Hand-over note after the visit

The customer is a service company that cuts insulation and display shapes from polystyrene foam at its clients' sites and builds its own field equipment. It wants a four-axis CNC hot wire foam cutter: a table with one heated wire across it, each end of which moves by itself along the table and up and down. It will build 60 a year.

What they need:
- Blocks up to 1,250 x 1,250 x 600 mm and 375 N, lying loose on the table. Square cuts must reach the whole block.
- Tapers: the profiles on the two sides of a full-width block may be offset by up to 400 mm.
- 15 mm/s on every axis. Square cuts true to 1 mm.
- Allow for a wire pull of 26 N at each end.
- When the current is cut, the wire's ends must stay where they are.
- In use, no more than 2,000 mm along the table, 2,200 mm along the wire and 1,650 mm high. Table top no higher than 750 mm, for loading by hand.
- No more than 170 kg in all. It goes up stairs in pieces, none over 40 kg.
- Dry rooms, 5 to 40 °C, with foam crumbs on everything.

What it must work with:
- Their controller: four stepper channels, 24 V, up to 3 A each.
- Their wire supply: isolated, regulated in current, up to 60 V and 5 A.
- Both stand in cases of their own and share 300 W from the mains. The machine needs one place at a rear corner to plug in two leads, which must not be swappable. Leads get tugged; allow 100 N.
- A clamp-on hand console of 2 kg, at a front corner.

An enclosure is a separate matter.

The designer's answer:

**Two ends of one wire**

The wire has to cross a block 1,250 wide and cut tapers, so its ends need four independent slides: two along the table (X1, X2) and two upright (Y1, Y2). A stiff bow on one gantry would be simpler, but it can't taper. Fixed towers with a moving table would taper only in height; besides, a 1,250 block that travels its own length needs about 2,500 mm of floor, and I have 2,000. So the block lies still and a tower travels along each side of it.

Travel is 1,280 in X, which leaves 15 mm beyond each end of the block, and 600 in Y, from 5 to 605 mm above the table. A loose foam base, 1,250 x 1,250 x 70 mm, comes with each machine, so that the wire can pass below a block of up to 530 mm. The customer can cut new ones from its own foam. The wire's hooks stand 1,612 apart. In a taper that distance grows, so a soft spring at each end takes up the difference. With the ends 630 apart the line is √(1,612² + 630²) = 1,731 long, or 119 more. The springs have 150 to give, and pull 10 N when square and 26 N at full stretch. The controller has to hold the ends within 630.

The wire is 0.35 mm nickel-chromium of about 16 ohms. At 2 A it and the springs take about 35 V and 70 W. At 10 N its own weight makes it sag 0.2 mm, and the springs' weight lowers all of it by 0.7. The springs carry the current, so each hooks into a brass pin that phenolic bushes insulate from the carriage.

**A table that comes apart**

The frame is 40 x 40 x 2.5 mild steel tube. Welded in one piece it would weigh nearly 70 kg, so I make two side frames of about 27 kg each and join them with two cross rails, two M10 bolts an end. Sleeves welded through the tubes keep the bolts from crushing them.

The Y carriage is 138 high and must clear the X carriage under it when the wire is at its lowest. That puts the worktop at 655, on posts above a deck at 495. The top is 15 mm coated MDF. On side rails alone, 1,210 apart, it would sag about 8 mm under the largest block; a middle rail halves the span and brings this to 0.2 mm. The middle rail and cross rails give about 1.5 mm more, always away from the wire.

**Keeping a tower upright**

Each X carriage runs on two 20 mm ground shafts, 150 apart, held by folded housings at the ends. Carriage and tower weigh about 10.6 kg, or 104 N. On the shafts alone, 52 N each over 1,454 mm would sag them 52 × 1,454³ / (48 × 210,000 × 7,854) = 2 mm in mid-travel with free ends. Supported rails would cure that, but they need a machined bed, which a welded frame doesn't offer. Instead, four adjustable acetal glides under the carriage carry the weight on the frame's two long tubes, and the shafts only guide. Each glide has a rubber cushion of 120 N/mm, so a tube 0.5 mm out of line adds 60 N and doesn't wedge the carriage.

The wire pulls the tower over towards the table. At the top, 10 N × 727 mm is 7.3 N m, and the weight holds 104 N × 98 mm = 10.2 N m about the inner glides, so in square cuts the tower stays on its glides. At 26 N the moment is 18.9 N m. The outer shaft then has to hold down 56 N and may bow 2.2 mm. With about 1 mm that the inner tube and the cushions give, this leans the wire's end about 15 mm inwards. Most of that is along the wire, where the springs take it up. The rest widens a taper: at 400 offset the hooks are 516 apart along the table, the springs pull 18.5 N and each end leans up to 8 mm, so the offset can grow to 1,250 × 516 / (1,612 − 16) = 404 mm. The tower's own two 20 mm shafts bend 0.9 mm.

For guides I weigh ball bushings against plain acetal plates. Bushings run more easily, but they want grease and clean shafts. The plates run dry among the crumbs. Acetal grows more than steel, so one of the two bores is a slot.

**Drives that hold by themselves**

Belts would be quick and light, but a Y carriage on a belt needs a brake when the current goes. Trapezoidal screws with 3 mm lead have lead angles of 4.4° (X) and 5.2° (Y), and hold by friction. At 15 mm/s they turn at 300 rpm, and a full step is 0.015 mm.

X needs about 0.3 × 160 N for the loaded inner glides, 0.3 × 56 N for the outer shaft, 70 N for glides on an uneven tube and 10 N from the slanted wire: roughly 145 N. Y lifts 12 N, plus friction and the wire's slant, and stays well under 100 N. A NEMA 23 stepper of 1.2 N m and 2.8 A fits the controller. With 27% efficiency, 0.55 N m gives 2π × 0.55 × 0.27 / 0.003 = 310 N. With the taller towers that tapers call for, the outer shaft has to hold down (26 × 0.857 − 10.2) / 0.155 = 78 N, and X needs 0.3 × 182 + 0.3 × 78 + 70 + 10 = 158 N, about half of these 310 N.

A stall is the hard case for the X screw: 1.2 N m makes 680 N over 1,300 mm of free length. Tr12 would buckle at about 640 N; Tr14 stands about 1,480 N. The shorter Y screw can be Tr12.

Two 608 bearings at the motor end take the thrust both ways, one on each side of a web in a turned seat. A ground spacer between the inner rings is 0.05 shorter than the 3 mm web, so the lock nut takes up all or part of the bearings' own play. With both web faces cut in one chucking, the difference stays between 0.01 and 0.09. The screw's other end floats in a bronze bush.

**Sheet, saw and lathe**

At 60 machines a year no die or mould pays. Housings, carriages and caps are laser-cut and folded, in S355 of 3 mm, the caps of 2 mm. The holes that seat the shafts are reamed to 20.03, and those that dowel the towers' feet to 8. Frame tubes are sawn and drilled, guide plates routed, and seats, pins and bushes turned. Screws, nuts, motors, bearings, couplings, glides, home switches, chains and feet are bought.

**Leads**

Both harnesses start at two M23 sockets on a plate behind the near rear leg, keyed differently. Slit conduits take them to a ledge along each side, and drag chains on to the carriage and, over a mast, to the Y carriage. The chains snap open, so a harness can be laid in with its plugs on.

**Building and servicing it**

The side frames are bolted to the cross rails, then the middle support goes in. The front housing is screwed down, and the rest of each motion unit, built on the bench with its tower and rear housing, is lowered and slid into it. The X motor and its home switch go on last. Worktop, conduits, chains, springs and wire follow. With wire, chains, cable ties, plugs and heating lug undone, a unit comes off the frame by the four M6 screws of its rear housing and the two at the front ends of its shafts.

**Check against the brief**

- Block and square cuts: missed for blocks over 530 mm high. These lie on the table itself, and the wire stops short of it, so it misses the lowest 5 mm or so of the block. Lower blocks are cut whole on the foam base. Otherwise met, with 15 mm to spare at each end and about 4 mm above. Before release Y needs the longer travel given under tapers, so that the tallest block can lie on the base too.
- Tapers: missed at the edges. 630 between the wire's ends is 488 across the block, but the ends must travel beyond the profile. At 400 offset, the outer 43 mm at the block's ends, 53 mm at the top and 63 mm at the bottom can't be fully reached. The wire's ends run 181 × 400 / 1,250 = 58 mm beyond the block, so before release X needs 1,400 mm of travel and Y, with the block on its base, 730. That leaves 17 mm at each end and about 7 mm above and below for a block set down by hand. The drag chains for these travels have to be worked out first, as chains that are merely longer can sink into the ledge under them or catch on the Y carriage. The towers' lean then has to be worked out again.
- 15 mm/s: to be tested, with Y at the reduced current given below, as the motors' torque at 300 rpm depends on the 24 V supply.
- True to 1 mm: missed where the foam follows the table's sag, otherwise to be tested. End play is at most 0.09, and the inner tube sags up to 0.5 under the tower; the table's 1.7 under the largest block is over the limit by itself where the foam follows it, so before release the middle and cross rails need tubes 60 high, 40 wide and 2.5 thick, which bring it to about 0.8; guide play and the wire's bow in the foam are open.
- 26 N: carried, with the lean given above.
- Holding without current: to be tested; the screws hold as long as thread friction stays above 0.09. The 27% efficiency assumes about 0.2, but grease can bring it near 0.1, so this has to be tried with greased screws; if Y creeps, it needs a brake.
- Size: met, 1,792 x 1,990 x 1,494, and with the longer travels at most 1,912 x 1,990 x 1,624. Table height: met, 655, or 725 with the foam base.
- Mass: met by estimate, about 150 kg and 2 kg for the foam base, to which the longer tubes, shafts and worktop add about 8 and the taller rails about 4; at 164 of 170 kg, before any covers or brake, the first machine has to be weighed; heaviest piece then about 28 kg.
- Temperature: met; the guide plates grow 0.3 mm over 20 K and the slot gives 0.5 each way.
- Crumbs: open. The guide plates run dry, but screws, nuts and the tubes under the glides lie bare; they need wipers or covers, proved among crumbs.
- Supplies: currents and voltages met, with at most 2.8 of 3 A for each motor and 2 of 5 A at 35 of 60 V for the wire; the 300 W total is to be measured.
- Sockets: met; a 100 N tug bends their plate at 14 MPa, and it yields at 235.
- Console: met, on a steel strip at the far front leg; the console's weight pulls along the strip, and even 20 N square to its free edge, 30 mm from the leg, bends 50 mm of it at 8 MPa, of about 210.

Weak spots: the carriage stops 15 mm from its housing with no guard, the wire and springs are hot and bare, and shafts and screws have no covers. So no machine may be released or run without an enclosure that draws off the foam's fumes and whose doors stay locked until the motors are off and the wire and springs have cooled. Steps are counted, not measured, so a stall loses position until the next homing. A motor stalled at full torque can push 680 N in X and 750 N in Y, about twice the 340 N I would allow a 608 along its axis. In Y the customer's controller has to be set to 45% of the motor's 2.8 A, or 1.26 A, which leaves 338 N at an assumed efficiency of 30%. That is too close to call met, and leaves out the preload on a bearing with less play than the spacer takes up. So the stalled thrust has to be measured and the current set lower to suit, or Y needs stronger bearings too. In X this is missed: half current would leave it 155 N, hardly more than the 145 N it needs now and less than the 158 N it needs with the taller towers, so before release X needs screw bearings that take its 680 N. Angular contact bearings are the likely choice, but a spacer up to 0.09 shorter than the web would overload them, so their fit has to be worked out. The model still has the travels of 1,280 and 600 mm, the Y drives at full current, 608 bearings on the X screws, middle and cross rails 40 high, and no wipers, covers or enclosure, and it leaves out the loose foam base.

design.py (build123d, millimetres) builds the pieces and their assembly, and ends with product, the parts list, where each made piece names the folder of its shop programs. Its other words: bodies: what moves as one, the first standing still; joins: how the copies of a body hold; joints: a tree, each at 0 in the pose drawn; stops: copies that meet at the end of a range; loops: pins that close a linkage; couples: gears, screws, belts and cables; cables: drawn only; order: each copy with the way it comes from, and how far; show: about six seconds of the product at work; carries: the load of its use; yearly: how many are made in a year; spec: the ratings, loads, sizes and flows of such a product; drives: what moves each axis; tools: tool points with their payload; unit: two parts of one bought reducer or screw; tolerances: datums, sizes and fits that matter, by piece. Part 1 of 3:

FILE: design.py
"""Four-axis CNC hot wire foam cutter: two mirrored X-Y units beside a welded steel table.

x runs along the table (front at -x), y along the wire, z up. Unit 1 is the near one (-y), unit 2 the far one.
Sizes that end in _Y are distances from the middle of the table."""

import math

from build123d import *


NEAR, FAR = SIDES = (-1, 1)
FRONT, REAR = ENDS = (-1, 1)

# Table
TUBE, TUBE_R = 40, 3
TUBE_WALL = 2.5
FRAME_X, FRAME_Y = 870, 950
LEG_Z, DECK_Z, RAIL_Z = 45, 495, 640
INNER_TUBE_Y, RAIL_Y, STUB_Y, CROSS_END_Y = 770, 605, 432, 722
BRACE_REACH = 160
FRAME_BOLT_Y = (490, 645)
STUB_HOLE_Y, STUB_TOP_HOLE_Y, CLIP_SCREW = (465, 836, 870), (448, 520), 3
LEG_HOLE_Z, LEG_HOLE = (406, 431), 7
VENT = 4  # lets the welding gas out of closed tubes
INSERT, INSERT_T = TUBE - 2 * TUBE_WALL, 10
SLEEVE, WELD_CHAMFER = 16, 1  # welded through a tube and dressed flush, so that its bolt can't crush it
PLATE_T, PLATE_L = 6, 130
TAB, TAB_X = 30, (-800, 0, 800)
TOP_L, TOP_W, TOP_T = 1750, 1250, 15
PILOT, PILOT_DEPTH = 2.8, 11
PLUG_T = 2
LEDGE_W, LEDGE_H, LEDGE_Z, LEDGE_NOTCH = 45, 16, 460, 30
CONSOLE_BOLT_Z, CONSOLE_Z, CONSOLE_W = (114, 414), 70, 70
CORNER_X, CORNER_Y, TUBE_Z = FRAME_X - TUBE / 2, FRAME_Y - TUBE / 2, DECK_Z - TUBE / 2
SPAN_X, CROSS_X = FRAME_X - TUBE, CORNER_X - TUBE
LEG_L, POST_L = DECK_Z - TUBE - LEG_Z, RAIL_Z - TUBE / 2 - DECK_Z
BRACE_L = BRACE_REACH * math.sqrt(2) - TUBE
PLATE_W, PLATE_Y = CORNER_Y - INNER_TUBE_Y - TUBE, (CORNER_Y + INNER_TUBE_Y) / 2
TOP_X = TOP_L / 2 - FRAME_X
TAB_Y = (-RAIL_Y + (TUBE + TAB) / 2, (TUBE + TAB) / 2, RAIL_Y - (TUBE + TAB) / 2)

# Sheet and screws
THICK, THIN = 3, 2  # each is bent with an inside radius of its own thickness
CLEAR = {3: 3.4, 4: 4.5, 5: 5.5, 6: 6.6, 8: 8.4, 10: 11}
LEAD_IN, COLLAR_LEAD_IN = 0.5, 0.3

# X axes
X_TRAVEL = 1280
UNIT_Y, AXIS_Z, SCREW_OFFSET = 840, 533, 18
X_SCREW_Y, TOWER_Y = UNIT_Y - SCREW_OFFSET, UNIT_Y + SCREW_OFFSET
SHAFT, SHAFT_HOLE, X_SHAFTS = 20, 20.03, 150
SHAFT_THREAD, SHAFT_DRILLED = 20, 24
HOUSING_X, HOUSING_L, UNIT_W, HOUSING_H = 758, 62, 180, 76
FOOT_L, FOOT_W, NOTCH_H = 23, 135, 21
FOOT_SCREW_X, FOOT_SCREW_Y, FOOT_SPARE_Y = 44, (800, 874), (770, 848)
FOOT_SLOT = 2  # takes up the welded frame's tolerance
X_SHAFT_L = 2 * (HOUSING_X + HOUSING_L / 2 - THICK)
WALL_X = HOUSING_X - HOUSING_L / 2 + THICK  # inside face of the housing's inner wall
SLED_L, SLED_Z, SLED_H, SLED_LIP = 144, 564, 59, 38
LIP_Z = SLED_Z - SLED_H
PAD, PAD_H, PAD_STUD, PAD_X, PAD_SPAN = 20, 9, 10, 53, 160
CUSHION, CUSHION_H = 16, 5
TONGUE_X, TONGUE_W, TONGUE_Y = -31, 62, 984
MOTOR_PLATE_L, MOTOR_PLATE_W = 114, 60

# Y axes
Y_TRAVEL, WIRE_GAP = 600, 5  # the hot wire runs from so far over the worktop to as far over the tallest block
WIRE_LOW_Z = RAIL_Z + TOP_T + WIRE_GAP
Y_SHAFTS = 92
CAP_L, CAP_H, CAP_Z, CAP_WINDOW, TOWER_W = 128, 62, 1488, 36, 64
LIFT_L, LIFT_H, LIFT_LIP = 126, 138, 44
Y_SHAFT_L = CAP_Z - THIN - LIP_Z - THICK
FITTED, FITTED_DEPTH = 8, 8  # H7 seat of the shoulder screw in the foot of a Y shaft
PIN_X, PIN_HOLE = -30, 7

# Drives, alike on all four axes; depths count from the inside face of the wall that carries the bearings
# Tr14x3 on X, whose 1,300 of free length buckles at 1,480 N, 2.2 times the stalled motor's thrust; Tr12x3 on Y
X_SCREW, Y_SCREW, LEAD = 14, 12, 3  # drawn at their major diameters
JOURNAL, TIP, STUB = 8, 6, 6.35
BEARING, BEARING_W = 22, 7  # 608
ABUTMENT, COLLAR_L, COLLAR_BORE, SPACER_BORE = 12, 10, 7.98, 8.1  # rings that bear on the inner rings only
SEAT, SEAT_MOUTH, SEAT_PCD, SEAT_WEB = 40, 19.5, 31, 3
RELIEF, RELIEF_W = BEARING + 0.4, 1.5  # behind the web, so that both its faces are cut in one chucking
SPACER_GAP = 0.05  # the lock nut closes it by drawing the inner rings together, which takes up the end play of the bearings
WEB_BAND, SPACER_BAND = 0.015, 0.01  # plus or minus: each face of the web from the seating face, and the ground spacer
SPACER_L = SEAT_WEB - SPACER_GAP
SEAT_L, SHOULDER = 2 * BEARING_W + SEAT_WEB - THICK, THICK + COLLAR_L
POCKETS = (BEARING_W - THICK, BEARING_W)
BUSH, BUSH_BORE, BUSH_L, BUSH_FLANGE, BUSH_FLANGE_T = BEARING + 0.05, 6.1, 4, 25, 1.5
END_FLOAT = 4  # between the thread's end and the bush; shafts, screw and housings scatter by 2 in all
COUPLING, COUPLING_L, COUPLING_AT, GRUB_AT, FLAT = 19, 25, 24, (29, 44), 0.5
MOTOR_AT = HOUSING_L - THICK
NEMA, NEMA_BOLTS, NEMA_PILOT, PILOT_HOLE = 56.4, 47.14, 38.1, 38.15  # NEMA 23 flange
MOTOR_L, MOTOR_FLANGE, MOTOR_SHAFT, SOCKET_AT, SOCKET_L = 56, 5, 21, 37, 14
GUIDE_T, GUIDE_W, GUIDE_R, GUIDE_END, GUIDE_BORE, GUIDE_SLOT, SCREW_HOLE = 8, 34, 8, 15, 20.1, 1, 15.5
NUT_BOLTS = (33, 19)
STOP_RING, STOP_RING_T, GROOVE, GROOVE_W = 24, 1.2, 19, 1.3  # DIN 471 circlips end each travel
X_STOPS = [e * (X_TRAVEL + SLED_L) / 2 for e in ENDS]
Y_STOPS = [WIRE_LOW_Z - LIFT_H / 2, WIRE_LOW_Z + Y_TRAVEL + LIFT_H / 2]
X_THREAD_L = 2 * WALL_X - THICK - BUSH_FLANGE_T - END_FLOAT
Y_THREAD_L = CAP_Z - CAP_H - SLED_Z + THICK - BUSH_FLANGE_T - END_FLOAT
SENSOR, SENSOR_L, SENSOR_GAP = 8, 40, 0.8  # home switch M8x1, set by its nuts to trip 1.2 before the stop
SENSOR_NOSE, SENSOR_NOSE_L, SENSOR_PLUG_ARM = 6.5, 7, (20, 11)  # M8 snap-in connector
X_SENSOR, Y_SENSOR = (872, 551), (-22, 20)  # y and z; from the Y screw

# Drag chains, masts and conduits
LINK, LINK_H, LINK_W, LINK_WALL, LINK_PIN, LINK_PLAY = 25, 18, 22, 1.7, 6, 0.2
LINK_BEND, FIRST_BEND = (-4, 38), (-2, 38)  # the links' stops, which hold a run straight, are left off
END_L, END_HOLES, END_FLOOR, END_RISE = 34, (15, 27), 2, 1.5
CHAIN_Y, X_LINKS, Y_LINKS, X_CHAIN_SAG = 970, 33, 21, 20
X_CHAIN_FIXED, X_CHAIN_MOVING = -55, -72  # on the ledge; from the middle of the carriage
Y_CHAIN_Z, Y_CHAIN_MOVING = 1075, (47, 70)  # on the mast; from the middle of the Y carriage
MAST_X, MAST_Y, MAST_Z, MAST_T, MAST_FLANGE = -36, 990, 1068, 4, 20
MAST_TOP_W, MAST_LOW_W, MAST_KNEE = 34, 55, 50
MAST_GAP = 14  # the Y axis's leads pass from the X chain under the mast
BRACKET_Y, BRACKET_W, BRACKET_T, BRACKET_FOOT = 945, 26, 6, 40
BRACKET_SCREW_X, MAST_SCREW_Z = (17, 32), (23, 42)  # from the bracket's heel
ARM_X, ARM_Z, ARM_H = Y_CHAIN_MOVING[0] - LINK_H / 2, Y_CHAIN_MOVING[1] - sum(END_HOLES) / 2, 24
TIE_Z, TIE_X, TIE_Y, TIE_H, DECK_TIE = (650, 975), 22, 912, 5, (802, 932)
CONDUIT, CLIP_H, CLIP_FLOOR = 16, 12, 4
LEDGE_CLIP_X, LEG_CLIP_Z, LEG_CLIP_SPAN, CROSS_CLIP_Y = (45, 395, 780), (120, 415), 21, 200
CONDUIT_END_Z = 95
SOCKET_X, SOCKET_Z, SOCKET_PLATE_W, SOCKET_MARGIN = 892, (190, 130), 75, 22  # units 1 and 2, behind the near rear leg
SOCKET_THREAD, SOCKET_FLATS, SOCKET_PLAY, SOCKET_BACK, SOCKET_NECK, SOCKET_NUT_H = 25, 23, 0.2, 16, 10, 5
EARTH_X, EARTH_Y = 820, 898

# Wire
INSULATOR, INSULATOR_T, INSULATOR_NECK, INSULATOR_SPIGOT, INSULATOR_BORE = 12, 2, PIN_HOLE - 0.05, 1.3, 4.1
PIN_HEAD, PIN_NECK, PIN_L, PIN_HEAD_AT, PIN_COLLAR, PIN_STUD = 10, 6, 20, 9, 2, 19
TANG_T, TANG_L, PIN_EYE, PIN_EYE_AT, HOOK_SEAT = 1.5, 6, 3, 17, 0.85
LUG_T, LUG_L = 0.8, 16
# The soft springs, for tapers: 83 free; 102 and 10 N with the wire square, 177 and 26 N when their 150 of take-up is used.
SPRING, SPRING_WIRE, SPRING_L = 10, 1, 145
TAPER = 27  # the hooks swing so far from square; the controller stops at 21, with 630 between the wire's ends
HOOK_ARC = 85  # beyond the crown

SLED_X = {NEAR: -180, FAR: -638}
WIRE_Z = {NEAR: 982, FAR: 704}

UP = (Align.CENTER, Align.CENTER, Align.MIN)
DOWN = (Align.CENTER, Align.CENTER, Align.MAX)


# ---------------------------------------------------------------- shared features

def square_tube(length, start=0, end=0):
    """Frame tube along x from 0 to length at its centre line; start and end are its mitres, which lean about z."""
    lean = [math.tan(math.radians(mitre)) * TUBE for mitre in (start, end)]
    with BuildPart() as tube:
        with BuildSketch(Plane.YZ.offset(-TUBE)):
            RectangleRounded(TUBE, TUBE, TUBE_R)
            RectangleRounded(TUBE - 2 * TUBE_WALL, TUBE - 2 * TUBE_WALL, TUBE_R - TUBE_WALL, mode=Mode.SUBTRACT)
        extrude(amount=length + 2 * TUBE)
        with BuildSketch():
            Polygon((-lean[0], -TUBE), (length - lean[1], -TUBE), (length + lean[1], TUBE), (lean[0], TUBE), align=None)
        extrude(amount=TUBE, both=True, mode=Mode.INTERSECT)
    return tube.part


def folded(path, t, plane):
    """Section of a sheet of thickness t with square bends; one face follows path, and the metal lies to its left."""
    points = [Vector(p) for p in path]
    ways = [(b - a).normalized() for a, b in zip(points, points[1:])]
    lefts = [Vector(), *(Vector(-way.Y, way.X) * t for way in ways), Vector()]
    others = [p + a + b for p, a, b in zip(points, lefts, lefts[1:])]
    with BuildSketch(plane) as section:
        Polygon(*points, *reversed(others), align=None)
        for k in range(1, len(points) - 1):
            turns_left = ways[k - 1].cross(ways[k]).Z > 0
            for corner, outside in ((points[k], turns_left), (others[k], not turns_left)):
                fillet(section.vertices().sort_by_distance(corner)[0], 2 * t if outside else t)
    return section.sketch


def half_section(*points):
    """Outline of a round piece as (radius, z) corners."""
    with BuildSketch(Plane.XZ) as section:
        Polygon(*points, align=None)
    return section.sketch


def mouths(part, diameter):
    """The rims of all holes of that diameter."""
    return part.edges().filter_by(GeomType.CIRCLE).filter_by(lambda e: e.is_closed and abs(2 * e.radius - diameter) < 0.001)


def sleeve_rims(tube):
    """The outer rims of a tube's sleeve holes."""
    return mouths(tube, SLEEVE).filter_by(lambda e: math.hypot(e.arc_center.Y, e.arc_center.Z) > (TUBE - TUBE_WALL) / 2)


def corners(part, axis, *points):
    """The straight edge along axis that lies nearest to each point."""
    edges = part.edges().filter_by(axis)
    return [min(edges, key=lambda e: (e.center() - Vector(p)).length) for p in points]


def drill_point(diameter):
    return diameter / 2 / math.tan(math.radians(118 / 2))


# ---------------------------------------------------------------- table

def make_outer_tube():
    return square_tube(2 * CORNER_X, -45, 45)


def make_inner_tube():
    with BuildPart() as tube:
        add(square_tube(2 * SPAN_X))
        with Locations((SPAN_X, 0, 0)):
            Cylinder(VENT / 2, TUBE, align=DOWN, mode=Mode.SUBTRACT)
    return tube.part


def make_end_tube():
    with BuildPart() as tube:
        add(square_tube(CORNER_Y - STUB_Y, 0, 45))
        with BuildSketch(Plane.XZ):
            with Locations([(y - STUB_Y, 0) for y in FRAME_BOLT_Y]):
                Circle(SLEEVE / 2)
        extrude(amount=TUBE, both=True, mode=Mode.SUBTRACT)
        with BuildSketch(Plane.XZ):  # tapped for clips, in the outer wall
            with Locations([(y - STUB_Y, 0) for y in STUB_HOLE_Y]):
                Circle(CLIP_SCREW / 2)
        extrude(amount=-TUBE, mode=Mode.SUBTRACT)
        with Locations([(y - STUB_Y, 0) for y in STUB_TOP_HOLE_Y]):
            Hole(VENT / 2)
        chamfer(sleeve_rims(tube), WELD_CHAMFER)
    return tube.part


def make_plain_leg():
    with BuildPart() as leg:
        add(square_tube(LEG_L))
        with BuildSketch(Plane.XZ):
            with Locations([(z - LEG_Z, 0) for z in LEG_HOLE_Z]):
                Circle(LEG_HOLE / 2)
        extrude(amount=TUBE, both=True, mode=Mode.SUBTRACT)
    return leg.part


def make_console_leg():
    with BuildPart() as leg:
        add(make_plain_leg())
        with Locations([(z - LEG_Z, 0, 0) for z in CONSOLE_BOLT_Z]):
            Hole(SLEEVE / 2)
        chamfer(sleeve_rims(leg), WELD_CHAMFER)
    return leg.part


def make_conduit_leg():
    with BuildPart() as leg:
        add(make_plain_leg())
        with Locations([(z - LEG_Z, e * LEG_CLIP_SPAN / 2, 0) for z in LEG_CLIP_Z for e in ENDS]):  # tapped for the conduit clips
            Cylinder(CLIP_SCREW / 2, TUBE, align=UP, mode=Mode.SUBTRACT)
    return leg.part


def vented_mitre(length, side):
    """A tube with two mitres and a vent in its short (-1) or long (1) side."""
    with BuildPart() as tube:
        add(square_tube(length, -45, 45))
        with BuildSketch(Plane.XZ), Locations((length / 2, 0)):
            Circle(VENT / 2)
        extrude(amount=-side * TUBE, mode=Mode.SUBTRACT)
    return tube.part


def make_knee_brace():
    return vented_mitre(BRACE_L, 1)


def make_worktop_rail():
    return vented_mitre(2 * CORNER_X, -1)


def make_middle_rail():
    return vented_mitre(2 * CROSS_X, -1)


def make_post():
    return square_tube(POST_L, 0, 45)


def make_cross_rail():
    with BuildPart() as rail:
        add(square_tube(2 * CROSS_END_Y))
        with BuildSketch(Plane.XZ):
            with Locations([(CROSS_END_Y + s * y, 0) for s in SIDES for y in FRAME_BOLT_Y]):
                Circle(SLEEVE / 2)
        extrude(amount=TUBE, both=True, mode=Mode.SUBTRACT)
        with Locations((CROSS_END_Y, 0, 0)):  # bolt of the middle post
            Hole(SLEEVE / 2)
        with BuildSketch(Plane.XZ), Locations([(CROSS_END_Y + s * CROSS_CLIP_Y, 0) for s in SIDES]):  # tapped for clips
            Circle(CLIP_SCREW / 2)
        extrude(amount=TUBE, mode=Mode.SUBTRACT)
        chamfer(sleeve_rims(rail), WELD_CHAMFER)
    return rail.part


def make_bolt_sleeve():
    return make_ring(CLEAR[10], SLEEVE, TUBE)


def make_threaded_insert():
    with BuildPart() as insert:
        with BuildSketch():
            RectangleRounded(INSERT, INSERT, 2)
        extrude(amount=INSERT_T)
        Hole(10 / 2)
    return insert.part


def make_housing_plate():
    """Lies between the long tubes; its origin is under the middle of the end housing."""
    with BuildPart() as plate:
        with BuildSketch():
            with Locations((SPAN_X - PLATE_L / 2 - HOUSING_X, PLATE_Y - UNIT_Y)):
                RectangleRounded(PLATE_L, PLATE_W, 5)
        extrude(amount=PLATE_T / 2, both=True)
        with Locations([(e * FOOT_SCREW_X, y - UNIT_Y) for e in ENDS for y in FOOT_SCREW_Y]):
            Hole(6 / 2)
        with Locations((EARTH_X - HOUSING_X, EARTH_Y - UNIT_Y)):
            Hole(4 / 2)
    return plate.part


def make_worktop_tab():
    with BuildPart() as tab:
        with BuildSketch():
            RectangleRounded(TAB, TAB, 2)
        extrude(amount=PLATE_T)
        with Locations((0, 0, PLATE_T)):
            CounterSinkHole(CLEAR[4] / 2, 4, counter_sink_angle=90)
    return tab.part


def make_worktop():
    with BuildPart() as top:
        Box(TOP_L, TOP_W, TOP_T, align=UP)
        with Locations([(x - TOP_X, y) for x in TAB_X for y in TAB_Y]):  # pilot holes
            Cylinder(PILOT / 2, PILOT_DEPTH, align=UP, mode=Mode.SUBTRACT)
    return top.part


def make_far_ledge():
    """Carries the X chain and the conduit; its origin is on its floor, at the side of the outer tube."""
    with BuildPart() as ledge:
        extrude(folded([(0, -THICK), (LEDGE_W, -THICK), (LEDGE_W, LEDGE_H - THICK)], THICK, Plane.YZ), amount=SPAN_X, both=True)
        with Locations([(X_CHAIN_FIXED + x, CHAIN_Y - FRAME_Y) for x in END_HOLES]):
            Hole(3 / 2)
        with Locations([(x, CHAIN_Y - FRAME_Y) for x in LEDGE_CLIP_X]):
            Hole(CLIP_SCREW / 2)
    return ledge.part


def make_near_ledge():
    mirrored = mirror(make_far_ledge(), Plane.XZ)
    with BuildPart() as ledge:
        add(mirrored)
        with BuildSketch(), Locations((SPAN_X, 0)):  # the conduit drops to the leg here
            RectangleRounded(2 * LEDGE_NOTCH + 10, 2 * LEDGE_NOTCH, 5)
        extrude(amount=-THICK, mode=Mode.SUBTRACT)
    return ledge.part


def make_console_bracket():
    """Hooks over the frame's far front corner, which is its origin."""
    height, neck = DECK_Z - CONSOLE_Z, TUBE - 2
    with BuildPart() as bracket:
        extrude(folded([(THICK, -height), (THICK, THICK), (-28, THICK)], THICK, Plane.YZ), amount=CONSOLE_W)
        with BuildSketch(Plane.XZ), Locations((neck + CONSOLE_W / 2, 0)):
            RectangleRounded(CONSOLE_W, 2 * TUBE + 20, 5)
        extrude(amount=TUBE, both=True, mode=Mode.SUBTRACT)
        fillet(bracket.edges().filter_by(Axis.Y).group_by(Axis.Z)[0], 4)
        with BuildSketch(Plane.XZ), Locations([(TUBE / 2, z - DECK_Z) for z in CONSOLE_BOLT_Z]):
            Circle(CLEAR[10] / 2)
        extrude(amount=-THICK, mode=Mode.SUBTRACT)
    return bracket.part


def make_socket_plate():
    """Welded to the inner face of the near rear leg; its origin is between the sockets, whose flats keep them from turning"""
    span = SOCKET_Z[0] - SOCKET_Z[1]
    with BuildPart() as plate:
        with BuildSketch(), Locations((SOCKET_MARGIN - SOCKET_PLATE_W / 2, 0)):
            RectangleRounded(SOCKET_PLATE_W, span + 2 * SOCKET_MARGIN, 6)
        extrude(amount=THICK)
        with BuildSketch(), GridLocations(0, span, 1, 2):
            Circle(SOCKET_THREAD / 2 + SOCKET_PLAY)
            with GridLocations(SOCKET_FLATS + 2 * SOCKET_PLAY + SOCKET_THREAD, 0, 2, 1):
                Rectangle(SOCKET_THREAD, SOCKET_THREAD, mode=Mode.SUBTRACT)
        extrude(amount=THICK, mode=Mode.SUBTRACT)
    return plate.part


# ---------------------------------------------------------------- X and Y axes

def make_left_housing():
    """Hat section on the deck: motor wall at +x, bearing wall at -x, +y outboard."""
    a, toe, axis = HOUSING_L / 2, HOUSING_L / 2 + FOOT_L, AXIS_Z - DECK_Z
    edge = FOOT_W - UNIT_W / 2
    with BuildPart() as housing:
        extrude(folded([(toe, THICK), (a, THICK), (a, HOUSING_H), (-a, HOUSING_H), (-a, THICK), (-toe, THICK)], THICK, Plane.XZ), amount=UNIT_W / 2, both=True)
        with BuildSketch(Plane.YZ), Locations((edge + UNIT_W / 2, 0)):
            RectangleRounded(UNIT_W, 2 * NOTCH_H, 5)
        extrude(amount=HOUSING_L, both=True, mode=Mode.SUBTRACT)
        fillet(corners(housing, Axis.X, *[(e * a, UNIT_W / 2, NOTCH_H) for e in ENDS]), 6)
        fillet(corners(housing, Axis.Z, *[(e * toe, y, 0) for e in ENDS for y in (edge, -UNIT_W / 2)]), 6)
        with BuildSketch(), Locations([(e * FOOT_SCREW_X, y - UNIT_Y) for e in ENDS for y in FOOT_SCREW_Y]):
            SlotCenterToCenter(FOOT_SLOT, CLEAR[6])
        extrude(amount=THICK, mode=Mode.SUBTRACT)
        with Locations([(e * FOOT_SCREW_X, y - UNIT_Y) for e in ENDS for y in FOOT_SPARE_Y]):
            Hole(CLEAR[3] / 2)
        with BuildSketch(Plane.YZ):  # NEMA 23 face, its pilot bored in line with the bearing, and the shafts' end screws
            with Locations((-SCREW_OFFSET, axis)):
                Circle(PILOT_HOLE / 2)
                with GridLocations(NEMA_BOLTS, NEMA_BOLTS, 2, 2):
                    Circle(CLEAR[5] / 2)
            with Locations((0, axis)), GridLocations(X_SHAFTS, 0, 2, 1):
                Circle(CLEAR[6] / 2)
        extrude(amount=a, mode=Mode.SUBTRACT)
        with BuildSketch(Plane.YZ):  # bearing or bush, shafts and home switch
            with Locations((-SCREW_OFFSET, axis)):
                Circle(BEARING / 2)
                with PolarLocations(SEAT_PCD / 2, 3):
                    Circle(CLEAR[4] / 2)
            with Locations((0, axis)), GridLocations(X_SHAFTS, 0, 2, 1):
                Circle(SHAFT_HOLE / 2)
            with Locations((X_SENSOR[0] - UNIT_Y, X_SENSOR[1] - DECK_Z)):
                Circle(CLEAR[SENSOR] / 2)
        extrude(amount=-a, mode=Mode.SUBTRACT)
        chamfer((mouths(housing, SHAFT_HOLE) + mouths(housing, BEARING)).group_by(Axis.X)[0], LEAD_IN)
    return housing.part


def make_right_housing():
    return mirror(make_left_housing(), Plane.XZ)


def groove_middles(stops, start):
    return [stop + e * (STOP_RING_T - GROOVE_W / 2) - start for e, stop in zip(ENDS, stops)]


X_GROOVES, Y_GROOVES = groove_middles(X_STOPS, -X_SHAFT_L / 2), groove_middles(Y_STOPS, LIP_Z + THICK)


def guide_shaft(length, grooves):
    """Ground shaft from z = 0, with M6 in both ends and two DIN 471 grooves."""
    with BuildPart() as shaft:
        Cylinder(SHAFT / 2, length, align=UP)
        chamfer(mouths(shaft, SHAFT), LEAD_IN)
        for z, way in ((0, 1), (length, -1)):
            hole = [(0, 0), (3, 0), (3, SHAFT_THREAD), (2.5, SHAFT_THREAD), (2.5, SHAFT_DRILLED), (0, SHAFT_DRILLED + drill_point(5))]
            revolve(half_section(*[(r, z + way * depth) for r, depth in hole]), mode=Mode.SUBTRACT)
        with BuildSketch(Plane.XZ), Locations([(SHAFT / 2, z) for z in grooves]):
            Rectangle(SHAFT - GROOVE, GROOVE_W)
        revolve(mode=Mode.SUBTRACT)
    return shaft.part


def make_x_shaft():
    return guide_shaft(X_SHAFT_L, X_GROOVES)


def make_y_shaft():
    """Stands square in two holes that are reamed in line: it passes the sled's top, and a fitted shoulder screw dowels its foot to the lip."""
    r = FITTED / 2
    with BuildPart() as shaft:
        add(guide_shaft(Y_SHAFT_L, Y_GROOVES))
        revolve(half_section((0, 0), (r + LEAD_IN, 0), (r, LEAD_IN), (r, FITTED_DEPTH), (0, FITTED_DEPTH + drill_point(FITTED))), mode=Mode.SUBTRACT)
    return shaft.part


def make_far_x_carriage():
    """Folded sled with a tongue for chain and mast; its origin is the middle of its top face, +y outboard."""
    a, lip, reach = SLED_L / 2, SLED_L / 2 - SLED_LIP, TONGUE_Y - UNIT_Y
    with BuildPart() as sled:
        extrude(folded([(lip, -SLED_H), (a, -SLED_H), (a, 0), (-a, 0), (-a, -SLED_H), (-lip, -SLED_H)], THICK, Plane.XZ), amount=UNIT_W / 2, both=True)
        with BuildSketch(), Locations((TONGUE_X, reach / 2)):
            RectangleRounded(TONGUE_W, reach, 4)
        extrude(amount=-THICK)
        fillet(corners(sled, Axis.Z, *[(e * lip, s * UNIT_W / 2, -SLED_H) for e in ENDS for s in SIDES]), 6)
        fillet(corners(sled, Axis.Z, *[(TONGUE_X + e * TONGUE_W / 2, UNIT_W / 2, 0) for e in ENDS]), 3)
        with BuildSketch(Plane.YZ):  # X shafts, X screw and guide plates
            with Locations((0, AXIS_Z - SLED_Z)), GridLocations(X_SHAFTS, 0, 2, 1):
                Circle(SHAFT / 2 + 0.5)
            with Locations((-SCREW_OFFSET, AXIS_Z - SLED_Z)):
                Circle(SCREW_HOLE / 2)
                with GridLocations(*NUT_BOLTS, 2, 2):
                    Circle(CLEAR[4] / 2)
        extrude(amount=a, both=True, mode=Mode.SUBTRACT)
        with BuildSketch(), Locations((0, SCREW_OFFSET)):  # the tower
            Circle(BEARING / 2)
            with PolarLocations(SEAT_PCD / 2, 3, start_angle=90):
                Circle(CLEAR[4] / 2)
            with GridLocations(Y_SHAFTS, 0, 2, 1):
                Circle(SHAFT_HOLE / 2)
            with Locations(Y_SENSOR):
                Circle(CLEAR[SENSOR] / 2)
        extrude(amount=-THICK, mode=Mode.SUBTRACT)
        with Locations([(X_CHAIN_MOVING + x, CHAIN_Y - UNIT_Y) for x in END_HOLES]):
            Hole(3 / 2)
        with BuildSketch(Plane.XY.offset(-SLED_H)):  # the lips carry the Y shafts and the pads
            with Locations((0, SCREW_OFFSET)), GridLocations(Y_SHAFTS, 0, 2, 1):
                Circle(FITTED / 2)
            with GridLocations(2 * PAD_X, PAD_SPAN, 2, 2):
                Circle(5 / 2)
        extrude(amount=THICK, mode=Mode.SUBTRACT)
        chamfer((mouths(sled, SHAFT_HOLE) + mouths(sled, BEARING)).group_by(Axis.Z)[-1], LEAD_IN)
        with Locations([(MAST_X - BRACKET_T + x, BRACKET_Y - UNIT_Y) for x in BRACKET_SCREW_X]):
            Hole(CLEAR[5] / 2)
    return sled.part


def make_near_x_carriage():
    return mirror(make_far_x_carriage(), Plane.XZ)


def make_motor_plate():
    """NEMA 23 face for the Y motor. The Y shafts' shoulder screws dowel it and clamp it under the sled's lips, on faces masked from the coat."""
    with BuildPart() as plate:
        with BuildSketch():
            RectangleRounded(MOTOR_PLATE_L, MOTOR_PLATE_W, 6)
        extrude(amount=THICK)
        Hole(PILOT_HOLE / 2)
        with GridLocations(NEMA_BOLTS, NEMA_BOLTS, 2, 2):
            Hole(CLEAR[5] / 2)
        with GridLocations(Y_SHAFTS, 0, 2, 1):
            Hole(FITTED / 2)
        chamfer(mouths(plate, FITTED).group_by(Axis.Z)[0], LEAD_IN)
    return plate.part


def guide_plate(shafts, screw_at):
    """Dry-running plain bearing for a pair of shafts; one bore is a slot, as acetal grows faster than steel"""
    with BuildPart() as plate:
        with BuildSketch():
            RectangleRounded(shafts + 2 * GUIDE_END, GUIDE_W, GUIDE_R)
            with Locations((-shafts / 2, 0)):
                Circle(GUIDE_BORE / 2, mode=Mode.SUBTRACT)
            with Locations((shafts / 2, 0)):
                SlotCenterToCenter(GUIDE_SLOT, GUIDE_BORE, mode=Mode.SUBTRACT)
        extrude(amount=GUIDE_T / 2, both=True)
        chamfer([edge for rim in plate.faces().sort_by(Axis.Z)[-1].inner_wires() for edge in rim.edges()], LEAD_IN)
        with Locations((screw_at, 0)):
            Hole(SCREW_HOLE / 2)
            with GridLocations(*NUT_BOLTS, 2, 2):
                Hole(CLEAR[4] / 2)
    return plate.part


def make_x_guide_plate():
    return guide_plate(X_SHAFTS, -SCREW_OFFSET)


def make_y_guide_plate():
    return guide_plate(Y_SHAFTS, 0)


def make_bearing_seat():
    """The lock nut draws a 608 bearing onto each side of its web. The first stands out into the wall's reamed hole, as the seat's pilot"""
    with BuildPart() as seat:
        Cylinder(SEAT / 2, SEAT_L, align=DOWN)
        CounterBoreHole(SEAT_MOUTH / 2, BEARING / 2, POCKETS[0])
        with Locations((0, 0, -SEAT_L)):
            Cylinder(BEARING / 2, POCKETS[1], align=UP, mode=Mode.SUBTRACT)
        with Locations((0, 0, -POCKETS[0] - SEAT_WEB)):
            Cylinder(RELIEF / 2, RELIEF_W, align=DOWN, mode=Mode.SUBTRACT)
        rims = seat.edges().group_by(Axis.Z)
        chamfer(rims[0] + rims[-1], LEAD_IN)
        with PolarLocations(SEAT_PCD / 2, 3):
            Hole(4 / 2)
    return seat.part


def make_thrust_collar():
    """Pressed on the journal up to the end of the rolled thread, it gives the bearing a full, square shoulder."""
    with BuildPart() as collar:
        add(make_ring(COLLAR_BORE, ABUTMENT, COLLAR_L))
        chamfer(mouths(collar, COLLAR_BORE).sort_by(Axis.Z)[-1], COLLAR_LEAD_IN)
    return collar.part


def make_bearing_spacer():
    """Lies between the inner rings, so that the lock nut's force stays off the balls; both faces are ground"""
    return make_ring(SPACER_BORE, ABUTMENT, SPACER_L)


def make_screw_bush():
    """The lead screw's free end floats in it; its flange lies on z = 0"""
    with BuildPart() as bush:
        Cylinder(BUSH / 2, BUSH_L, align=UP)
        Cylinder(BUSH_FLANGE / 2, BUSH_FLANGE_T, align=DOWN)
        chamfer(bush.edges().sort_by(Axis.Z)[-1], LEAD_IN)
        Hole(BUSH_BORE / 2)
    return bush.part


def make_tower_cap():
    """Channel, open toward +y; its origin is the middle of its top face."""
    a = TOWER_W / 2
    with BuildPart() as cap:
        extrude(folded([(a, 0), (-a, 0), (-a, -CAP_H), (a, -CAP_H)], THIN, Plane.YZ), amount=CAP_L / 2, both=True)
        fillet(cap.edges().filter_by(Axis.Z).group_by(Axis.Y)[-1], 6)
        with GridLocations(Y_SHAFTS, 0, 2, 1):
            Hole(CLEAR[6] / 2)
        Cylinder(CAP_WINDOW / 2, THIN, align=DOWN, mode=Mode.SUBTRACT)
        with BuildSketch(Plane.XY.offset(-CAP_H)):
            Circle(BEARING / 2)
            with GridLocations(Y_SHAFTS, 0, 2, 1):
                Circle(SHAFT_HOLE / 2)
        extrude(amount=THIN, mode=Mode.SUBTRACT)
        chamfer(mouths(cap, SHAFT_HOLE).group_by(Axis.Z)[0], LEAD_IN)
        with BuildSketch(Plane.XZ), Locations((0, -22)), GridLocations(96, 0, 2, 1):  # spare holes
            Circle(CLEAR[4] / 2)
        extrude(amount=a, mode=Mode.SUBTRACT)
    return cap.part


def make_far_y_carriage():
    """Folded C about the Y screw, its face toward the table (-y); the upper lip runs out into the chain's arm."""
    a, h, lip = TOWER_W / 2, LIFT_H / 2, LIFT_H / 2 - LIFT_LIP
    arm_end, root = CHAIN_Y + LINK_W / 2 - TOWER_Y, ARM_X - 12
    with BuildPart() as lift:
        extrude(folded([(a, lip), (a, h), (-a, h), (-a, -h), (a, -h), (a, -lip)], THICK, Plane.YZ), amount=LIFT_L / 2, both=True)
        with BuildSketch(Plane.XZ.offset(3 * THICK - a)) as relief:
            under = ARM_Z - ARM_H / 2
            Polygon((-32, lip - 1), (LIFT_L, lip - 1), (LIFT_L, h + 1), (root, h + 1), (root, under), (-14, under), align=None)
            fillet(relief.vertices().sort_by(Axis.X)[1], 25)
        extrude(amount=-3 * THICK, mode=Mode.SUBTRACT)
        extrude(folded([(root, a - THICK), (ARM_X, a - THICK), (ARM_X, arm_end)], THICK, Plane.XY.offset(ARM_Z)), amount=ARM_H / 2, both=True)
        fillet(corners(lift, Axis.Y, (-LIFT_L / 2, a, lip), *[(e * LIFT_L / 2, a, -lip) for e in ENDS]), 6)
        fillet(lift.edges().filter_by(Axis.X).group_by(Axis.Y)[-1], 3)
        with BuildSketch():  # Y shafts, Y screw and guide plates
            Circle(SCREW_HOLE / 2)
            with GridLocations(Y_SHAFTS, 0, 2, 1):
                Circle(SHAFT / 2 + 0.5)
            with GridLocations(*NUT_BOLTS, 2, 2):
                Circle(CLEAR[4] / 2)
        extrude(amount=h, both=True, mode=Mode.SUBTRACT)
        with BuildSketch(Plane.XZ):  # the wire pin, and spare holes
            with Locations((PIN_X, 0)):
                Circle(PIN_HOLE / 2)
            with Locations((27, 0)):
                Circle(CLEAR[6] / 2)
            for x, span, diameter in ((-26, 60, 14), (27, 95, 17), (43, 95, 3.5), (51, 95, 3.5), (-34, 95, 3.5)):
                with Locations((x, 0)), GridLocations(0, span, 1, 2):
                    Circle(diameter / 2)
        extrude(amount=a, mode=Mode.SUBTRACT)
        with BuildSketch(Plane.XZ), Locations((-48, 47), (-48, -47), (-22, -33), (20, 51), (33, -47)):  # tie holes in the lips
            Circle(CLEAR[4] / 2)
        extrude(amount=-a, mode=Mode.SUBTRACT)
        with BuildSketch(Plane.YZ), Locations([(CHAIN_Y - TOWER_Y, Y_CHAIN_MOVING[1] - z) for z in END_HOLES]):
            Circle(3 / 2)
        extrude(amount=ARM_X, mode=Mode.SUBTRACT)
    return lift.part


def make_near_y_carriage():
    return mirror(make_far_y_carriage(), Plane.XZ)


def make_far_mast():
    """Tapered bright angle with the Y chain on its front face; its origin is the outer corner of the angle, level with the sled's top."""
    top = MAST_Z - SLED_Z
    with BuildPart() as mast:
        extrude(folded([(MAST_FLANGE, 0), (0, 0), (0, -MAST_LOW_W)], MAST_T, Plane.XY.offset(MAST_GAP)), amount=top - MAST_GAP)
        with BuildSketch(Plane.YZ):
            Polygon((-MAST_LOW_W, MAST_KNEE), (-MAST_TOP_W, top), (-MAST_LOW_W, top), align=None)
        extrude(amount=MAST_T, mode=Mode.SUBTRACT)
        fillet(corners(mast, Axis.X, (0, -MAST_TOP_W, top), (0, -MAST_LOW_W, MAST_GAP)), 3)
        fillet(corners(mast, Axis.Y, (MAST_FLANGE, 0, MAST_GAP), (MAST_FLANGE, 0, top)), 4)
        with BuildSketch(Plane.YZ):
            with Locations([(BRACKET_Y - MAST_Y, z) for z in MAST_SCREW_Z]):
                Circle(CLEAR[5] / 2)
            with Locations([(CHAIN_Y - MAST_Y, Y_CHAIN_Z - z - SLED_Z) for z in END_HOLES]):
                Circle(3 / 2)
        extrude(amount=MAST_T, mode=Mode.SUBTRACT)
    return mast.part


def make_near_mast():
    return mirror(make_far_mast(), Plane.XZ)


def make_mast_bracket():
    """A length of rolled angle, its heel on the y axis; the mast is screwed to the inside of its upright."""
    with BuildPart() as bracket:
        with BuildSketch(Plane.XZ):
            Rectangle(BRACKET_FOOT, BRACKET_T, align=Align.MIN)
            Rectangle(BRACKET_T, MAST_KNEE, align=Align.MIN)
        extrude(amount=BRACKET_W / 2, both=True)
        with Locations([(x, 0) for x in BRACKET_SCREW_X]):
            Hole(CLEAR[5] / 2)
        with BuildSketch(Plane.YZ), Locations([(0, z) for z in MAST_SCREW_Z]):
            Circle(5 / 2)
        extrude(amount=BRACKET_T, mode=Mode.SUBTRACT)
    return bracket.part


def make_wire_pin():
    """The spring hooks into an eye on the pin's axis, so the wire's end keeps its place however the pin is turned.
    The flat tang is held level while the nuts are tightened; the M4 stud takes the heating lead."""
    head, neck = PIN_HEAD / 2, PIN_NECK / 2
    with BuildPart() as pin:
        revolve(half_section((0, -PIN_STUD), (2, -PIN_STUD), (2, 0), (head, 0), (head, PIN_COLLAR), (neck, PIN_COLLAR), (neck, PIN_HEAD_AT), (head, PIN_HEAD_AT), (head, PIN_L), (0, PIN_L)))
        chamfer([pin.edges().sort_by(Axis.Z)[k] for k in (0, -1)], LEAD_IN)
        with Locations((0, 0, PIN_L)), GridLocations(PIN_HEAD + TANG_T, 0, 2, 1):
            Box(PIN_HEAD, 2 * PIN_HEAD, TANG_L, align=DOWN, mode=Mode.SUBTRACT)
        with BuildSketch(Plane.YZ), Locations((0, PIN_EYE_AT)):
            Circle(PIN_EYE / 2)
        extrude(amount=TANG_T, both=True, mode=Mode.SUBTRACT)
        chamfer(mouths(pin, PIN_EYE).filter_by(lambda e: e.arc_center.Z > 0), LEAD_IN)
    return pin.part


def make_insulator():
    """One from each side centres the wire pin and keeps it off the carriage; the laminate bears the nut's 25 MPa without flowing"""
    with BuildPart() as bush:
        Cylinder(INSULATOR / 2, INSULATOR_T, align=DOWN)
        Cylinder(INSULATOR_NECK / 2, INSULATOR_SPIGOT, align=UP)
        Hole(INSULATOR_BORE / 2)
    return bush.part


# ---------------------------------------------------------------- bought units

def lead_screw(diameter, length):
    """Rolled screw with machined ends: the thread runs from SHOULDER to length, with journal, M8 and coupling stub below it and a floating tip above."""
    lock, end = COUPLING_AT, COUPLING_AT + 11
    tip = length + END_FLOAT + BUSH_FLANGE_T + BUSH_L + 5
    with BuildPart() as screw:
        revolve(half_section((0, -end), (STUB / 2, -end), (STUB / 2, -lock), (JOURNAL / 2, -lock), (JOURNAL / 2, SHOULDER), (diameter / 2, SHOULDER),
                             (diameter / 2, length), (TIP / 2, length), (TIP / 2, tip), (0, tip)))
        chamfer([screw.edges().sort_by(Axis.Z)[k] for k in (0, -1)], LEAD_IN)
        with Locations((STUB - FLAT, 0, -lock - 1)):
            Box(STUB, STUB, end, align=DOWN, mode=Mode.SUBTRACT)
    return screw.part


def make_x_lead_screw():
    return lead_screw(X_SCREW, X_THREAD_L)


def make_y_lead_screw():
    return lead_screw(Y_SCREW, Y_THREAD_L)


def drive_nut(diameter):
    with BuildPart() as nut:
        with BuildSketch():
            Circle(24)
            Rectangle(48, 30, mode=Mode.INTERSECT)
        extrude(amount=8)
        Cylinder(11, 24, align=UP)
        Hole(diameter / 2 + 0.1)
        with GridLocations(*NUT_BOLTS, 2, 2):
            Hole(4 / 2)
    return nut.part


def make_x_drive_nut():
    return drive_nut(X_SCREW)


def make_y_drive_nut():
    return drive_nut(Y_SCREW)


def plug_outline():
    """Four-pole plug with one keyed corner."""
    with BuildSketch() as outline:
        Rectangle(8, 14)
        chamfer(outline.vertices().group_by(Axis.X)[-1].sort_by(Axis.Y)[-1], 2)
    return outline.sketch


def make_motor():
    """NEMA 23 stepper: flange face at z = 0, socket on its +x side."""
    with BuildPart() as motor:
        with BuildSketch():
            RectangleRounded(NEMA, NEMA, 4)
        extrude(amount=-MOTOR_L)
        with BuildSketch(Plane.XY.offset(-MOTOR_FLANGE)), GridLocations(NEMA, NEMA, 2, 2):
            RectangleRounded(20, 20, 4)
        extrude(amount=-MOTOR_L, mode=Mode.SUBTRACT)
        Cylinder(NEMA_PILOT / 2, 1.6, align=UP)
        with GridLocations(NEMA_BOLTS, NEMA_BOLTS, 2, 2):
            Hole(5.2 / 2)
        Hole(STUB / 2 + 0.03, MOTOR_L - 6)
        with Locations((SOCKET_AT - 2, 0, -MOTOR_L)):
            Box(16, 20, SOCKET_L, align=UP)
        extrude(Pos(SOCKET_AT, 0, SOCKET_L - MOTOR_L) * plug_outline(), amount=-8, mode=Mode.SUBTRACT)
    return motor.part


def make_motor_rotor():
    with BuildPart() as rotor:
        with Locations((0, 0, MOTOR_SHAFT)):
            Cylinder(STUB / 2, MOTOR_SHAFT + MOTOR_L - 6.1, align=DOWN)
        with Locations((STUB - FLAT, 0, MOTOR_SHAFT)):
            Box(STUB, STUB, 15, align=DOWN, mode=Mode.SUBTRACT)
    return rotor.part


def make_motor_plug():
    with BuildPart() as plug:
        extrude(plug_outline(), amount=-8)
        Box(11, 17, 10, align=UP)
    return plug.part


def make_coupling():
    """Slit flexible coupling; a set screw bears on the flat of each shaft"""
    with BuildPart() as coupling:
        Cylinder(COUPLING / 2, COUPLING_L, align=DOWN)
        Hole(STUB / 2 + 0.01)
        for k in range(4):
            with Locations(Pos(0, 0, -9.5 - 2 * k) * Rot(0, 0, 90 * k) * Pos(COUPLING / 2 - 2, 0)):
                Box(COUPLING, COUPLING, 0.6, mode=Mode.SUBTRACT)
        with BuildSketch(Plane.YZ), Locations([(0, COUPLING_AT - z) for z in GRUB_AT]):
            Circle(4 / 2)
        extrude(amount=COUPLING, mode=Mode.SUBTRACT)
    return coupling.part


def make_glide():
    """Slides on a frame tube. The four are screwed down until they carry the tower and hold it square, and locked by nuts.
    The stud stands on a rubber cushion in the acetal cup, which gives where the tube is out of line: 0.5 adds 60 N a glide. Drawn as one piece"""
    with BuildPart() as glide:
        Cylinder(PAD / 2, PAD_H, align=UP)
        chamfer(glide.edges().sort_by(Axis.Z)[0], 1)
        with BuildSketch(Plane.XY.offset(PAD_H)):
            Circle((PAD + CUSHION) / 4)
            Circle(CUSHION / 2, mode=Mode.SUBTRACT)
        extrude(amount=-CUSHION_H, mode=Mode.SUBTRACT)
        Cylinder(5 / 2, PAD_H + PAD_STUD, align=UP)
    return glide.part


def make_stop_ring():
    """Circlip without its two eyes"""
    with BuildPart() as ring:
        with BuildSketch():
            Circle(STOP_RING / 2)
            Circle(GROOVE / 2, mode=Mode.SUBTRACT)
            Rectangle(STOP_RING, 3, align=(Align.MIN, Align.CENTER), mode=Mode.SUBTRACT)
        extrude(amount=STOP_RING_T)
    return ring.part


def nose_outline():
    """Three-pole M8 connector, keyed by a flat"""
    with BuildSketch() as outline:
        Circle(SENSOR_NOSE / 2)
        with Locations((SENSOR_NOSE - 1, 0)):
            Rectangle(SENSOR_NOSE, SENSOR_NOSE, mode=Mode.SUBTRACT)
    return outline.sketch


def make_home_switch():
    """Inductive switch, sensing face at z = 0, connector at its back"""
    with BuildPart() as switch:
        Cylinder(SENSOR / 2, SENSOR_L, align=DOWN)
        chamfer(mouths(switch, SENSOR), LEAD_IN)
        extrude(Pos(0, 0, -SENSOR_L) * nose_outline(), amount=-SENSOR_NOSE_L)
    return switch.part


def make_switch_plug():
    """Angled plug, its mouth at z = 0; the lead leaves along +x"""
    reach, drop = SENSOR_PLUG_ARM
    with BuildPart() as plug:
        Cylinder(5, drop + 5, align=DOWN)
        with BuildSketch(Plane.YZ), Locations((0, -drop)):
            Circle(3.5)
        extrude(amount=reach)
        extrude(nose_outline(), amount=-SENSOR_NOSE_L, mode=Mode.SUBTRACT)
    return plug.part


def chain_cheeks(outer, reach):
    """Both side plates of a chain joint about the y axis, out to x = reach: the outer pair has the holes, the inner the pins."""
    face = LINK_W / 2 if outer else LINK_W / 2 - LINK_WALL - LINK_PLAY
    with BuildPart() as cheeks:
        with BuildSketch(Plane.XZ.offset(face)):
            Circle(LINK_H / 2)
            with Locations((reach / 2, 0)):
                Rectangle(abs(reach), LINK_H)
            if outer:
                Circle(LINK_PIN / 2 + LINK_PLAY / 2, mode=Mode.SUBTRACT)
        extrude(amount=-LINK_WALL)
        if not outer:
            with BuildSketch(Plane.XZ.offset(face)):
                Circle(LINK_PIN / 2)
            extrude(amount=LINK_WALL)
        mirror(about=Plane.XZ)
    return cheeks.part


LINK_ROOM = LINK_W - 4 * LINK_WALL - 2 * LINK_PLAY
LINK_WAIST = LINK_H / 2 + 0.5


def make_chain_link():
    """Holes at x = 0, pins at x = LINK; the chain bends toward +z."""
    with BuildPart() as link:
        with Locations((LINK / 2, 0, 0)):
            Box(LINK - 2 * LINK_WAIST, LINK_W, LINK_H)
        with Locations((LINK / 2 + 2, 0, 0)):
            Box(LINK - 2 * LINK_WAIST + 4, LINK_ROOM, LINK_H)
            Box(LINK, LINK_ROOM, LINK_H - 3, mode=Mode.SUBTRACT)
        add(chain_cheeks(True, LINK / 2))
        with Locations((LINK, 0, 0)):
            add(chain_cheeks(False, -LINK / 2))
    return link.part


def chain_end(way, rise):
    """End bracket that runs from its joint toward x = way, with its floor on the z side of that sign."""
    with BuildPart() as end:
        with Locations((way * (LINK_WAIST + END_L) / 2, 0, way * rise / 2)):
            Box(END_L - LINK_WAIST, LINK_W, LINK_H + rise)
            with Locations((0, 0, -way * END_FLOOR)):
                Box(END_L, LINK_ROOM, LINK_H + rise, mode=Mode.SUBTRACT)
        add(chain_cheeks(way > 0, way * LINK / 2))
        with BuildSketch(Plane.XZ):
            Polygon(*[(way * x, way * z) for x, z in ((LINK / 2, -LINK_H / 2), (END_L, -LINK_H / 2), (END_L, 3))], align=None)
        extrude(amount=LINK_W, both=True, mode=Mode.SUBTRACT)
        with Locations([(way * x, 0) for x in END_HOLES]):
            Hole(CLEAR[3] / 2)
    return end.part


def make_chain_fixed_end():
    return chain_end(-1, END_RISE)


def make_chain_moving_end():
    return chain_end(1, 0)


def make_conduit_clip():
    """Snap clip for 16 mm conduit, which lies along x."""
    with BuildPart() as clip:
        with BuildSketch(Plane.YZ):
            Rectangle(CONDUIT + 4, CLIP_H, align=(Align.CENTER, Align.MIN))
            with Locations((0, CLIP_H)):
                Circle(CONDUIT / 2 + 2)
                Circle(CONDUIT / 2, mode=Mode.SUBTRACT)
                Rectangle(CONDUIT - 2, CONDUIT, align=(Align.CENTER, Align.MIN), mode=Mode.SUBTRACT)
        extrude(amount=8, both=True)
        with Locations((0, 0, CLIP_FLOOR)):
            CounterSinkHole(CLEAR[CLIP_SCREW] / 2, 1.12 * CLIP_SCREW, counter_sink_angle=90)
    return clip.part


def harness_socket(key_angle):
    """M23 panel socket with 16 + 3 pins. It goes through the plate from behind, ready wired, up to its flange at z = 0; the controller's lead plugs in from +z"""
    neck, mouth = SOCKET_THREAD / 2, SOCKET_NECK + 12
    with BuildPart() as socket:
        revolve(half_section((0, -SOCKET_BACK), (11, -SOCKET_BACK), (11, -3), (15, -3), (15, 0), (neck, 0), (neck, SOCKET_NECK), (11.4, SOCKET_NECK),
                             (11.4, mouth), (10, mouth), (9.5, mouth - LEAD_IN), (9.5, SOCKET_NECK), (0, SOCKET_NECK)))
        with GridLocations(SOCKET_FLATS + SOCKET_THREAD, 0, 2, 1):
            Box(SOCKET_THREAD, SOCKET_THREAD, SOCKET_NECK, align=UP, mode=Mode.SUBTRACT)
        with Locations((0, 0, SOCKET_NECK)):
            with PolarLocations(9.2, 1, key_angle):
                Box(2, 2, 10, align=UP)
            for radius, poles, start, pin in ((7, 12, 0, 1), (3.6, 3, 0, 1.5), (3.6, 3, 60, 1), (0, 1, 0, 1)):
                with PolarLocations(radius, poles, start):
                    Cylinder(pin / 2, 7, align=UP)
    return socket.part


def make_near_socket():
    return harness_socket(0)


def make_far_socket():
    return harness_socket(80)


def make_socket_nut():
    return make_nut(SOCKET_THREAD, SOCKET_NUT_H)


def make_tie_mount():
    """Self-adhesive base with a cable tie; the lead runs along x."""
    with BuildPart() as mount:
        Box(19, 19, 2, align=UP)
        Box(4, 9, TIE_H + 4, align=UP)
        with BuildSketch(Plane.YZ), Locations((0, TIE_H)):
            Circle(2.6)
        extrude(amount=5, both=True, mode=Mode.SUBTRACT)
    return mount.part

def make_cable_lug():
    with BuildPart() as lug:
        with BuildSketch():
            Circle(4)
            Rectangle(LUG_L, 4, align=(Align.MIN, Align.CENTER))
            Circle(2.15, mode=Mode.SUBTRACT)
        extrude(amount=LUG_T)
        with BuildSketch(Plane.YZ.offset(LUG_L)), Locations((0, 2.2)):
            Circle(1.9)
        extrude(amount=-7)
    return lug.part


def make_tension_spring():
    """Along z, from the crown of one eye to the crown of the other; the eyes lie in the xz plane. The coils are a tube of one length"""
    eye = (SPRING - SPRING_WIRE) / 2
    with BuildPart() as spring:
        with Locations((0, 0, SPRING_L / 2)):
            Cylinder(SPRING / 2, SPRING_L - 4 * eye)
            Cylinder(SPRING / 2 - SPRING_WIRE, SPRING_L, mode=Mode.SUBTRACT)
        for z, way in ((0, 1), (SPRING_L, -1)):
            with BuildLine(Plane.XZ) as hook:
                leg = Line((way * -eye, z + way * (2 * eye + 1)), (way * -eye, z + way * eye))
                JernArc(leg @ 1, leg % 1, eye, 90 + HOOK_ARC)
            with BuildSketch(Plane.XY.offset(z + way * (2 * eye + 1))), Locations((way * -eye, 0)):
                Circle(SPRING_WIRE / 2 - 0.02)
            sweep(path=hook.line)
    return spring.part


def make_tube_plug():
    with BuildPart() as plug:
        with BuildSketch():
            RectangleRounded(TUBE, TUBE, TUBE_R)
        extrude(amount=PLUG_T)
        with BuildSketch():
            RectangleRounded(TUBE - 2 * TUBE_WALL, TUBE - 2 * TUBE_WALL, 1)
            Rectangle(TUBE - 9, TUBE - 9, mode=Mode.SUBTRACT)
        extrude(amount=-12)
    return plug.part


def make_foot_pad():
    with BuildPart() as pad:
        revolve(half_section((0, 0), (19, 0), (19, 5), (8, 15), (5, 15), (5, 6), (0, 6)))
    return pad.part


def make_foot_stud():
    with BuildPart() as stud:
        with Locations((0, 0, 6)):
            Cylinder(10 / 2, 70, align=UP)
        with BuildSketch(Plane.XY.offset(15)):
            RegularPolygon(13 / 2, 6, major_radius=False)
        extrude(amount=6)
    return stud.part


# ---------------------------------------------------------------- standard parts

def hex_socket(across, z):
    with BuildSketch(Plane.XY.offset(z)) as socket:
        RegularPolygon(across / 2, 6, major_radius=False)
    return socket.sketch


def shank(d, length):
    return [(0, -length), (0.38 * d, -length), (d / 2, 0.12 * d - length)]


def make_cap_screw(d, length):
    head, key = {4: (7, 3), 5: (8.5, 4), 6: (10, 5)}[d]
    with BuildPart() as screw:
        revolve(half_section(*shank(d, length), (d / 2, 0), (head / 2, 0), (head / 2, 0.9 * d), (0.45 * head, d), (0, d)))
        extrude(hex_socket(key, d), amount=-0.55 * d, mode=Mode.SUBTRACT)
    return screw.part


def make_shoulder_screw(d, length):
    """ISO 7379 with a ground shoulder of that length; it stops short of its bore's floor, so that the head clamps."""
    r, head, high, threaded = (FITTED - 0.01) / 2, 13 / 2, 5.5, 11
    with BuildPart() as screw:
        revolve(half_section(*shank(d, length + threaded), (d / 2, -length), (r - LEAD_IN, -length), (r, LEAD_IN - length), (r, 0),
                             (head, 0), (head, high - LEAD_IN), (head - LEAD_IN, high), (0, high)))
        extrude(hex_socket(4, high), amount=-3.3, mode=Mode.SUBTRACT)
    return screw.part


def make_button_screw(d, length):
    with BuildPart() as screw:
        revolve(half_section(*shank(d, length), (d / 2, 0), (0.95 * d, 0), (0.95 * d, 0.08 * d), (0.86 * d, 0.22 * d), (0.42 * d, 0.55 * d), (0, 0.55 * d)))
        extrude(hex_socket(2, 0.55 * d), amount=-0.35 * d, mode=Mode.SUBTRACT)
    return screw.part


def make_countersunk_screw(d, length):
    with BuildPart() as screw:
        revolve(half_section(*shank(d, length), (d / 2, -0.62 * d), (1.12 * d, 0), (0, 0)))
        extrude(hex_socket(2, 0), amount=-0.44 * d, mode=Mode.SUBTRACT)
    return screw.part


def make_set_screw(d, length):
    with BuildPart() as screw:
        revolve(half_section(*shank(d, length), (d / 2, 0), (0, 0)))
        extrude(hex_socket(d / 2, 0), amount=-0.55 * d, mode=Mode.SUBTRACT)
    return screw.part


def make_wood_screw(d, length):
    with BuildPart() as screw:
        revolve(half_section((0, -length), (0.15, -length), (d / 2, 1.2 * d - length), (d / 2, -d / 2), (d, 0), (0, 0)))
    return screw.part


def hexagon(d, height):
    """Chamfered hexagon of a nut or a bolt's head."""
    flat = {4: 7, 5: 8, 8: 13, 10: 16, 25: 30}[d] / 2
    with BuildPart() as head:
        extrude(hex_socket(2 * flat, 0), amount=height)
        revolve(half_section((0, 0), (flat - 0.05, 0), (1.2 * flat, 0.16 * flat), (1.2 * flat, height - 0.16 * flat), (flat - 0.05, height), (0, height)), mode=Mode.INTERSECT)
    return head.part


def make_bolt(d, length):
    with BuildPart() as bolt:
        add(hexagon(d, 0.64 * d))
        revolve(half_section(*shank(d, length), (d / 2, 0), (0, 0)))
    return bolt.part


def make_nut(d, height, collar=0):
    with BuildPart() as nut:
        add(hexagon(d, height))
        if collar:
            with Locations((0, 0, height)):
                Cone(0.76 * d, 0.65 * d, collar, align=UP)
        Hole(d / 2)
    return nut.part


def make_flange_nut():
    with BuildPart() as nut:
        add(make_nut(4, 4, 1.8))
        Cylinder(10 / 2, 1, align=UP)
        Hole(4 / 2)
    return nut.part


def make_ring(bore, outside, width):
    """A washer or a sleeve; a sealed ball bearing too is one ring"""
    with BuildPart() as ring:
        Cylinder(outside / 2, width, align=UP)
        Hole(bore / 2)
    return ring.part


# ---------------------------------------------------------------- places

X, Y, Z = Vector(1, 0, 0), Vector(0, 1, 0), Vector(0, 0, 1)
FLIP = Rot(180, 0, 0)


def at(origin, z_way, x_way):
    return Plane(origin, x_dir=x_way, z_dir=z_way).location


def along(origin, x_way, y_way):
    return at(origin, x_way.cross(y_way), x_way)


def spot(place, *point):
    return (place * Pos(*point)).position


def grid(span_x, span_y):
    return [Pos(a * span_x / 2, b * span_y / 2) for a in ENDS for b in ENDS]


CORNERS = [(s, e) for s in SIDES for e in ENDS]
AXES = ["X1", "X2", "Y1", "Y2"]
CARRIAGES = [f"{axis} carriage" for axis in AXES]

# Each drive: origin on the inside face of its bearing wall, z along the thread, x outboard
X_DRIVES = [at((WALL_X, s * X_SCREW_Y, AXIS_Z), -X, s * Y) for s in SIDES]
Y_DRIVES = [at((SLED_X[s], s * TOWER_Y, SLED_Z - THICK), Z, s * Y) for s in SIDES]
DRIVES = X_DRIVES + Y_DRIVES
SPINDLES = [drive * Rot(0, 0, -s * 12) for s, drive in zip(SIDES, X_DRIVES)] + Y_DRIVES  # the set screws face the gap over the outer X shaft
MOTORS = [drive * Pos(0, 0, -MOTOR_AT) for drive in DRIVES]
MOTOR_PLUGS = [motor * Pos(SOCKET_AT, 0, SOCKET_L - MOTOR_L) for motor in MOTORS]


def guide_walls(way):
    """Each carriage's wall with the drive nut (1), or the one opposite (-1): its inside face at the screw, z inward."""
    return ([at((SLED_X[s] + way * (SLED_L / 2 - THICK), s * X_SCREW_Y, AXIS_Z), -way * X, Y) for s in SIDES]
            + [at((SLED_X[s], s * TOWER_Y, WIRE_Z[s] - way * (LIFT_H / 2 - THICK)), way * Z, X) for s in SIDES])


def brace_place(s, e, inward):
    start = Vector(e * CORNER_X, s * CORNER_Y, DECK_Z - TUBE - BRACE_L / math.sqrt(2)) + inward * TUBE / 2
    return along(start, inward + Z, inward - Z)
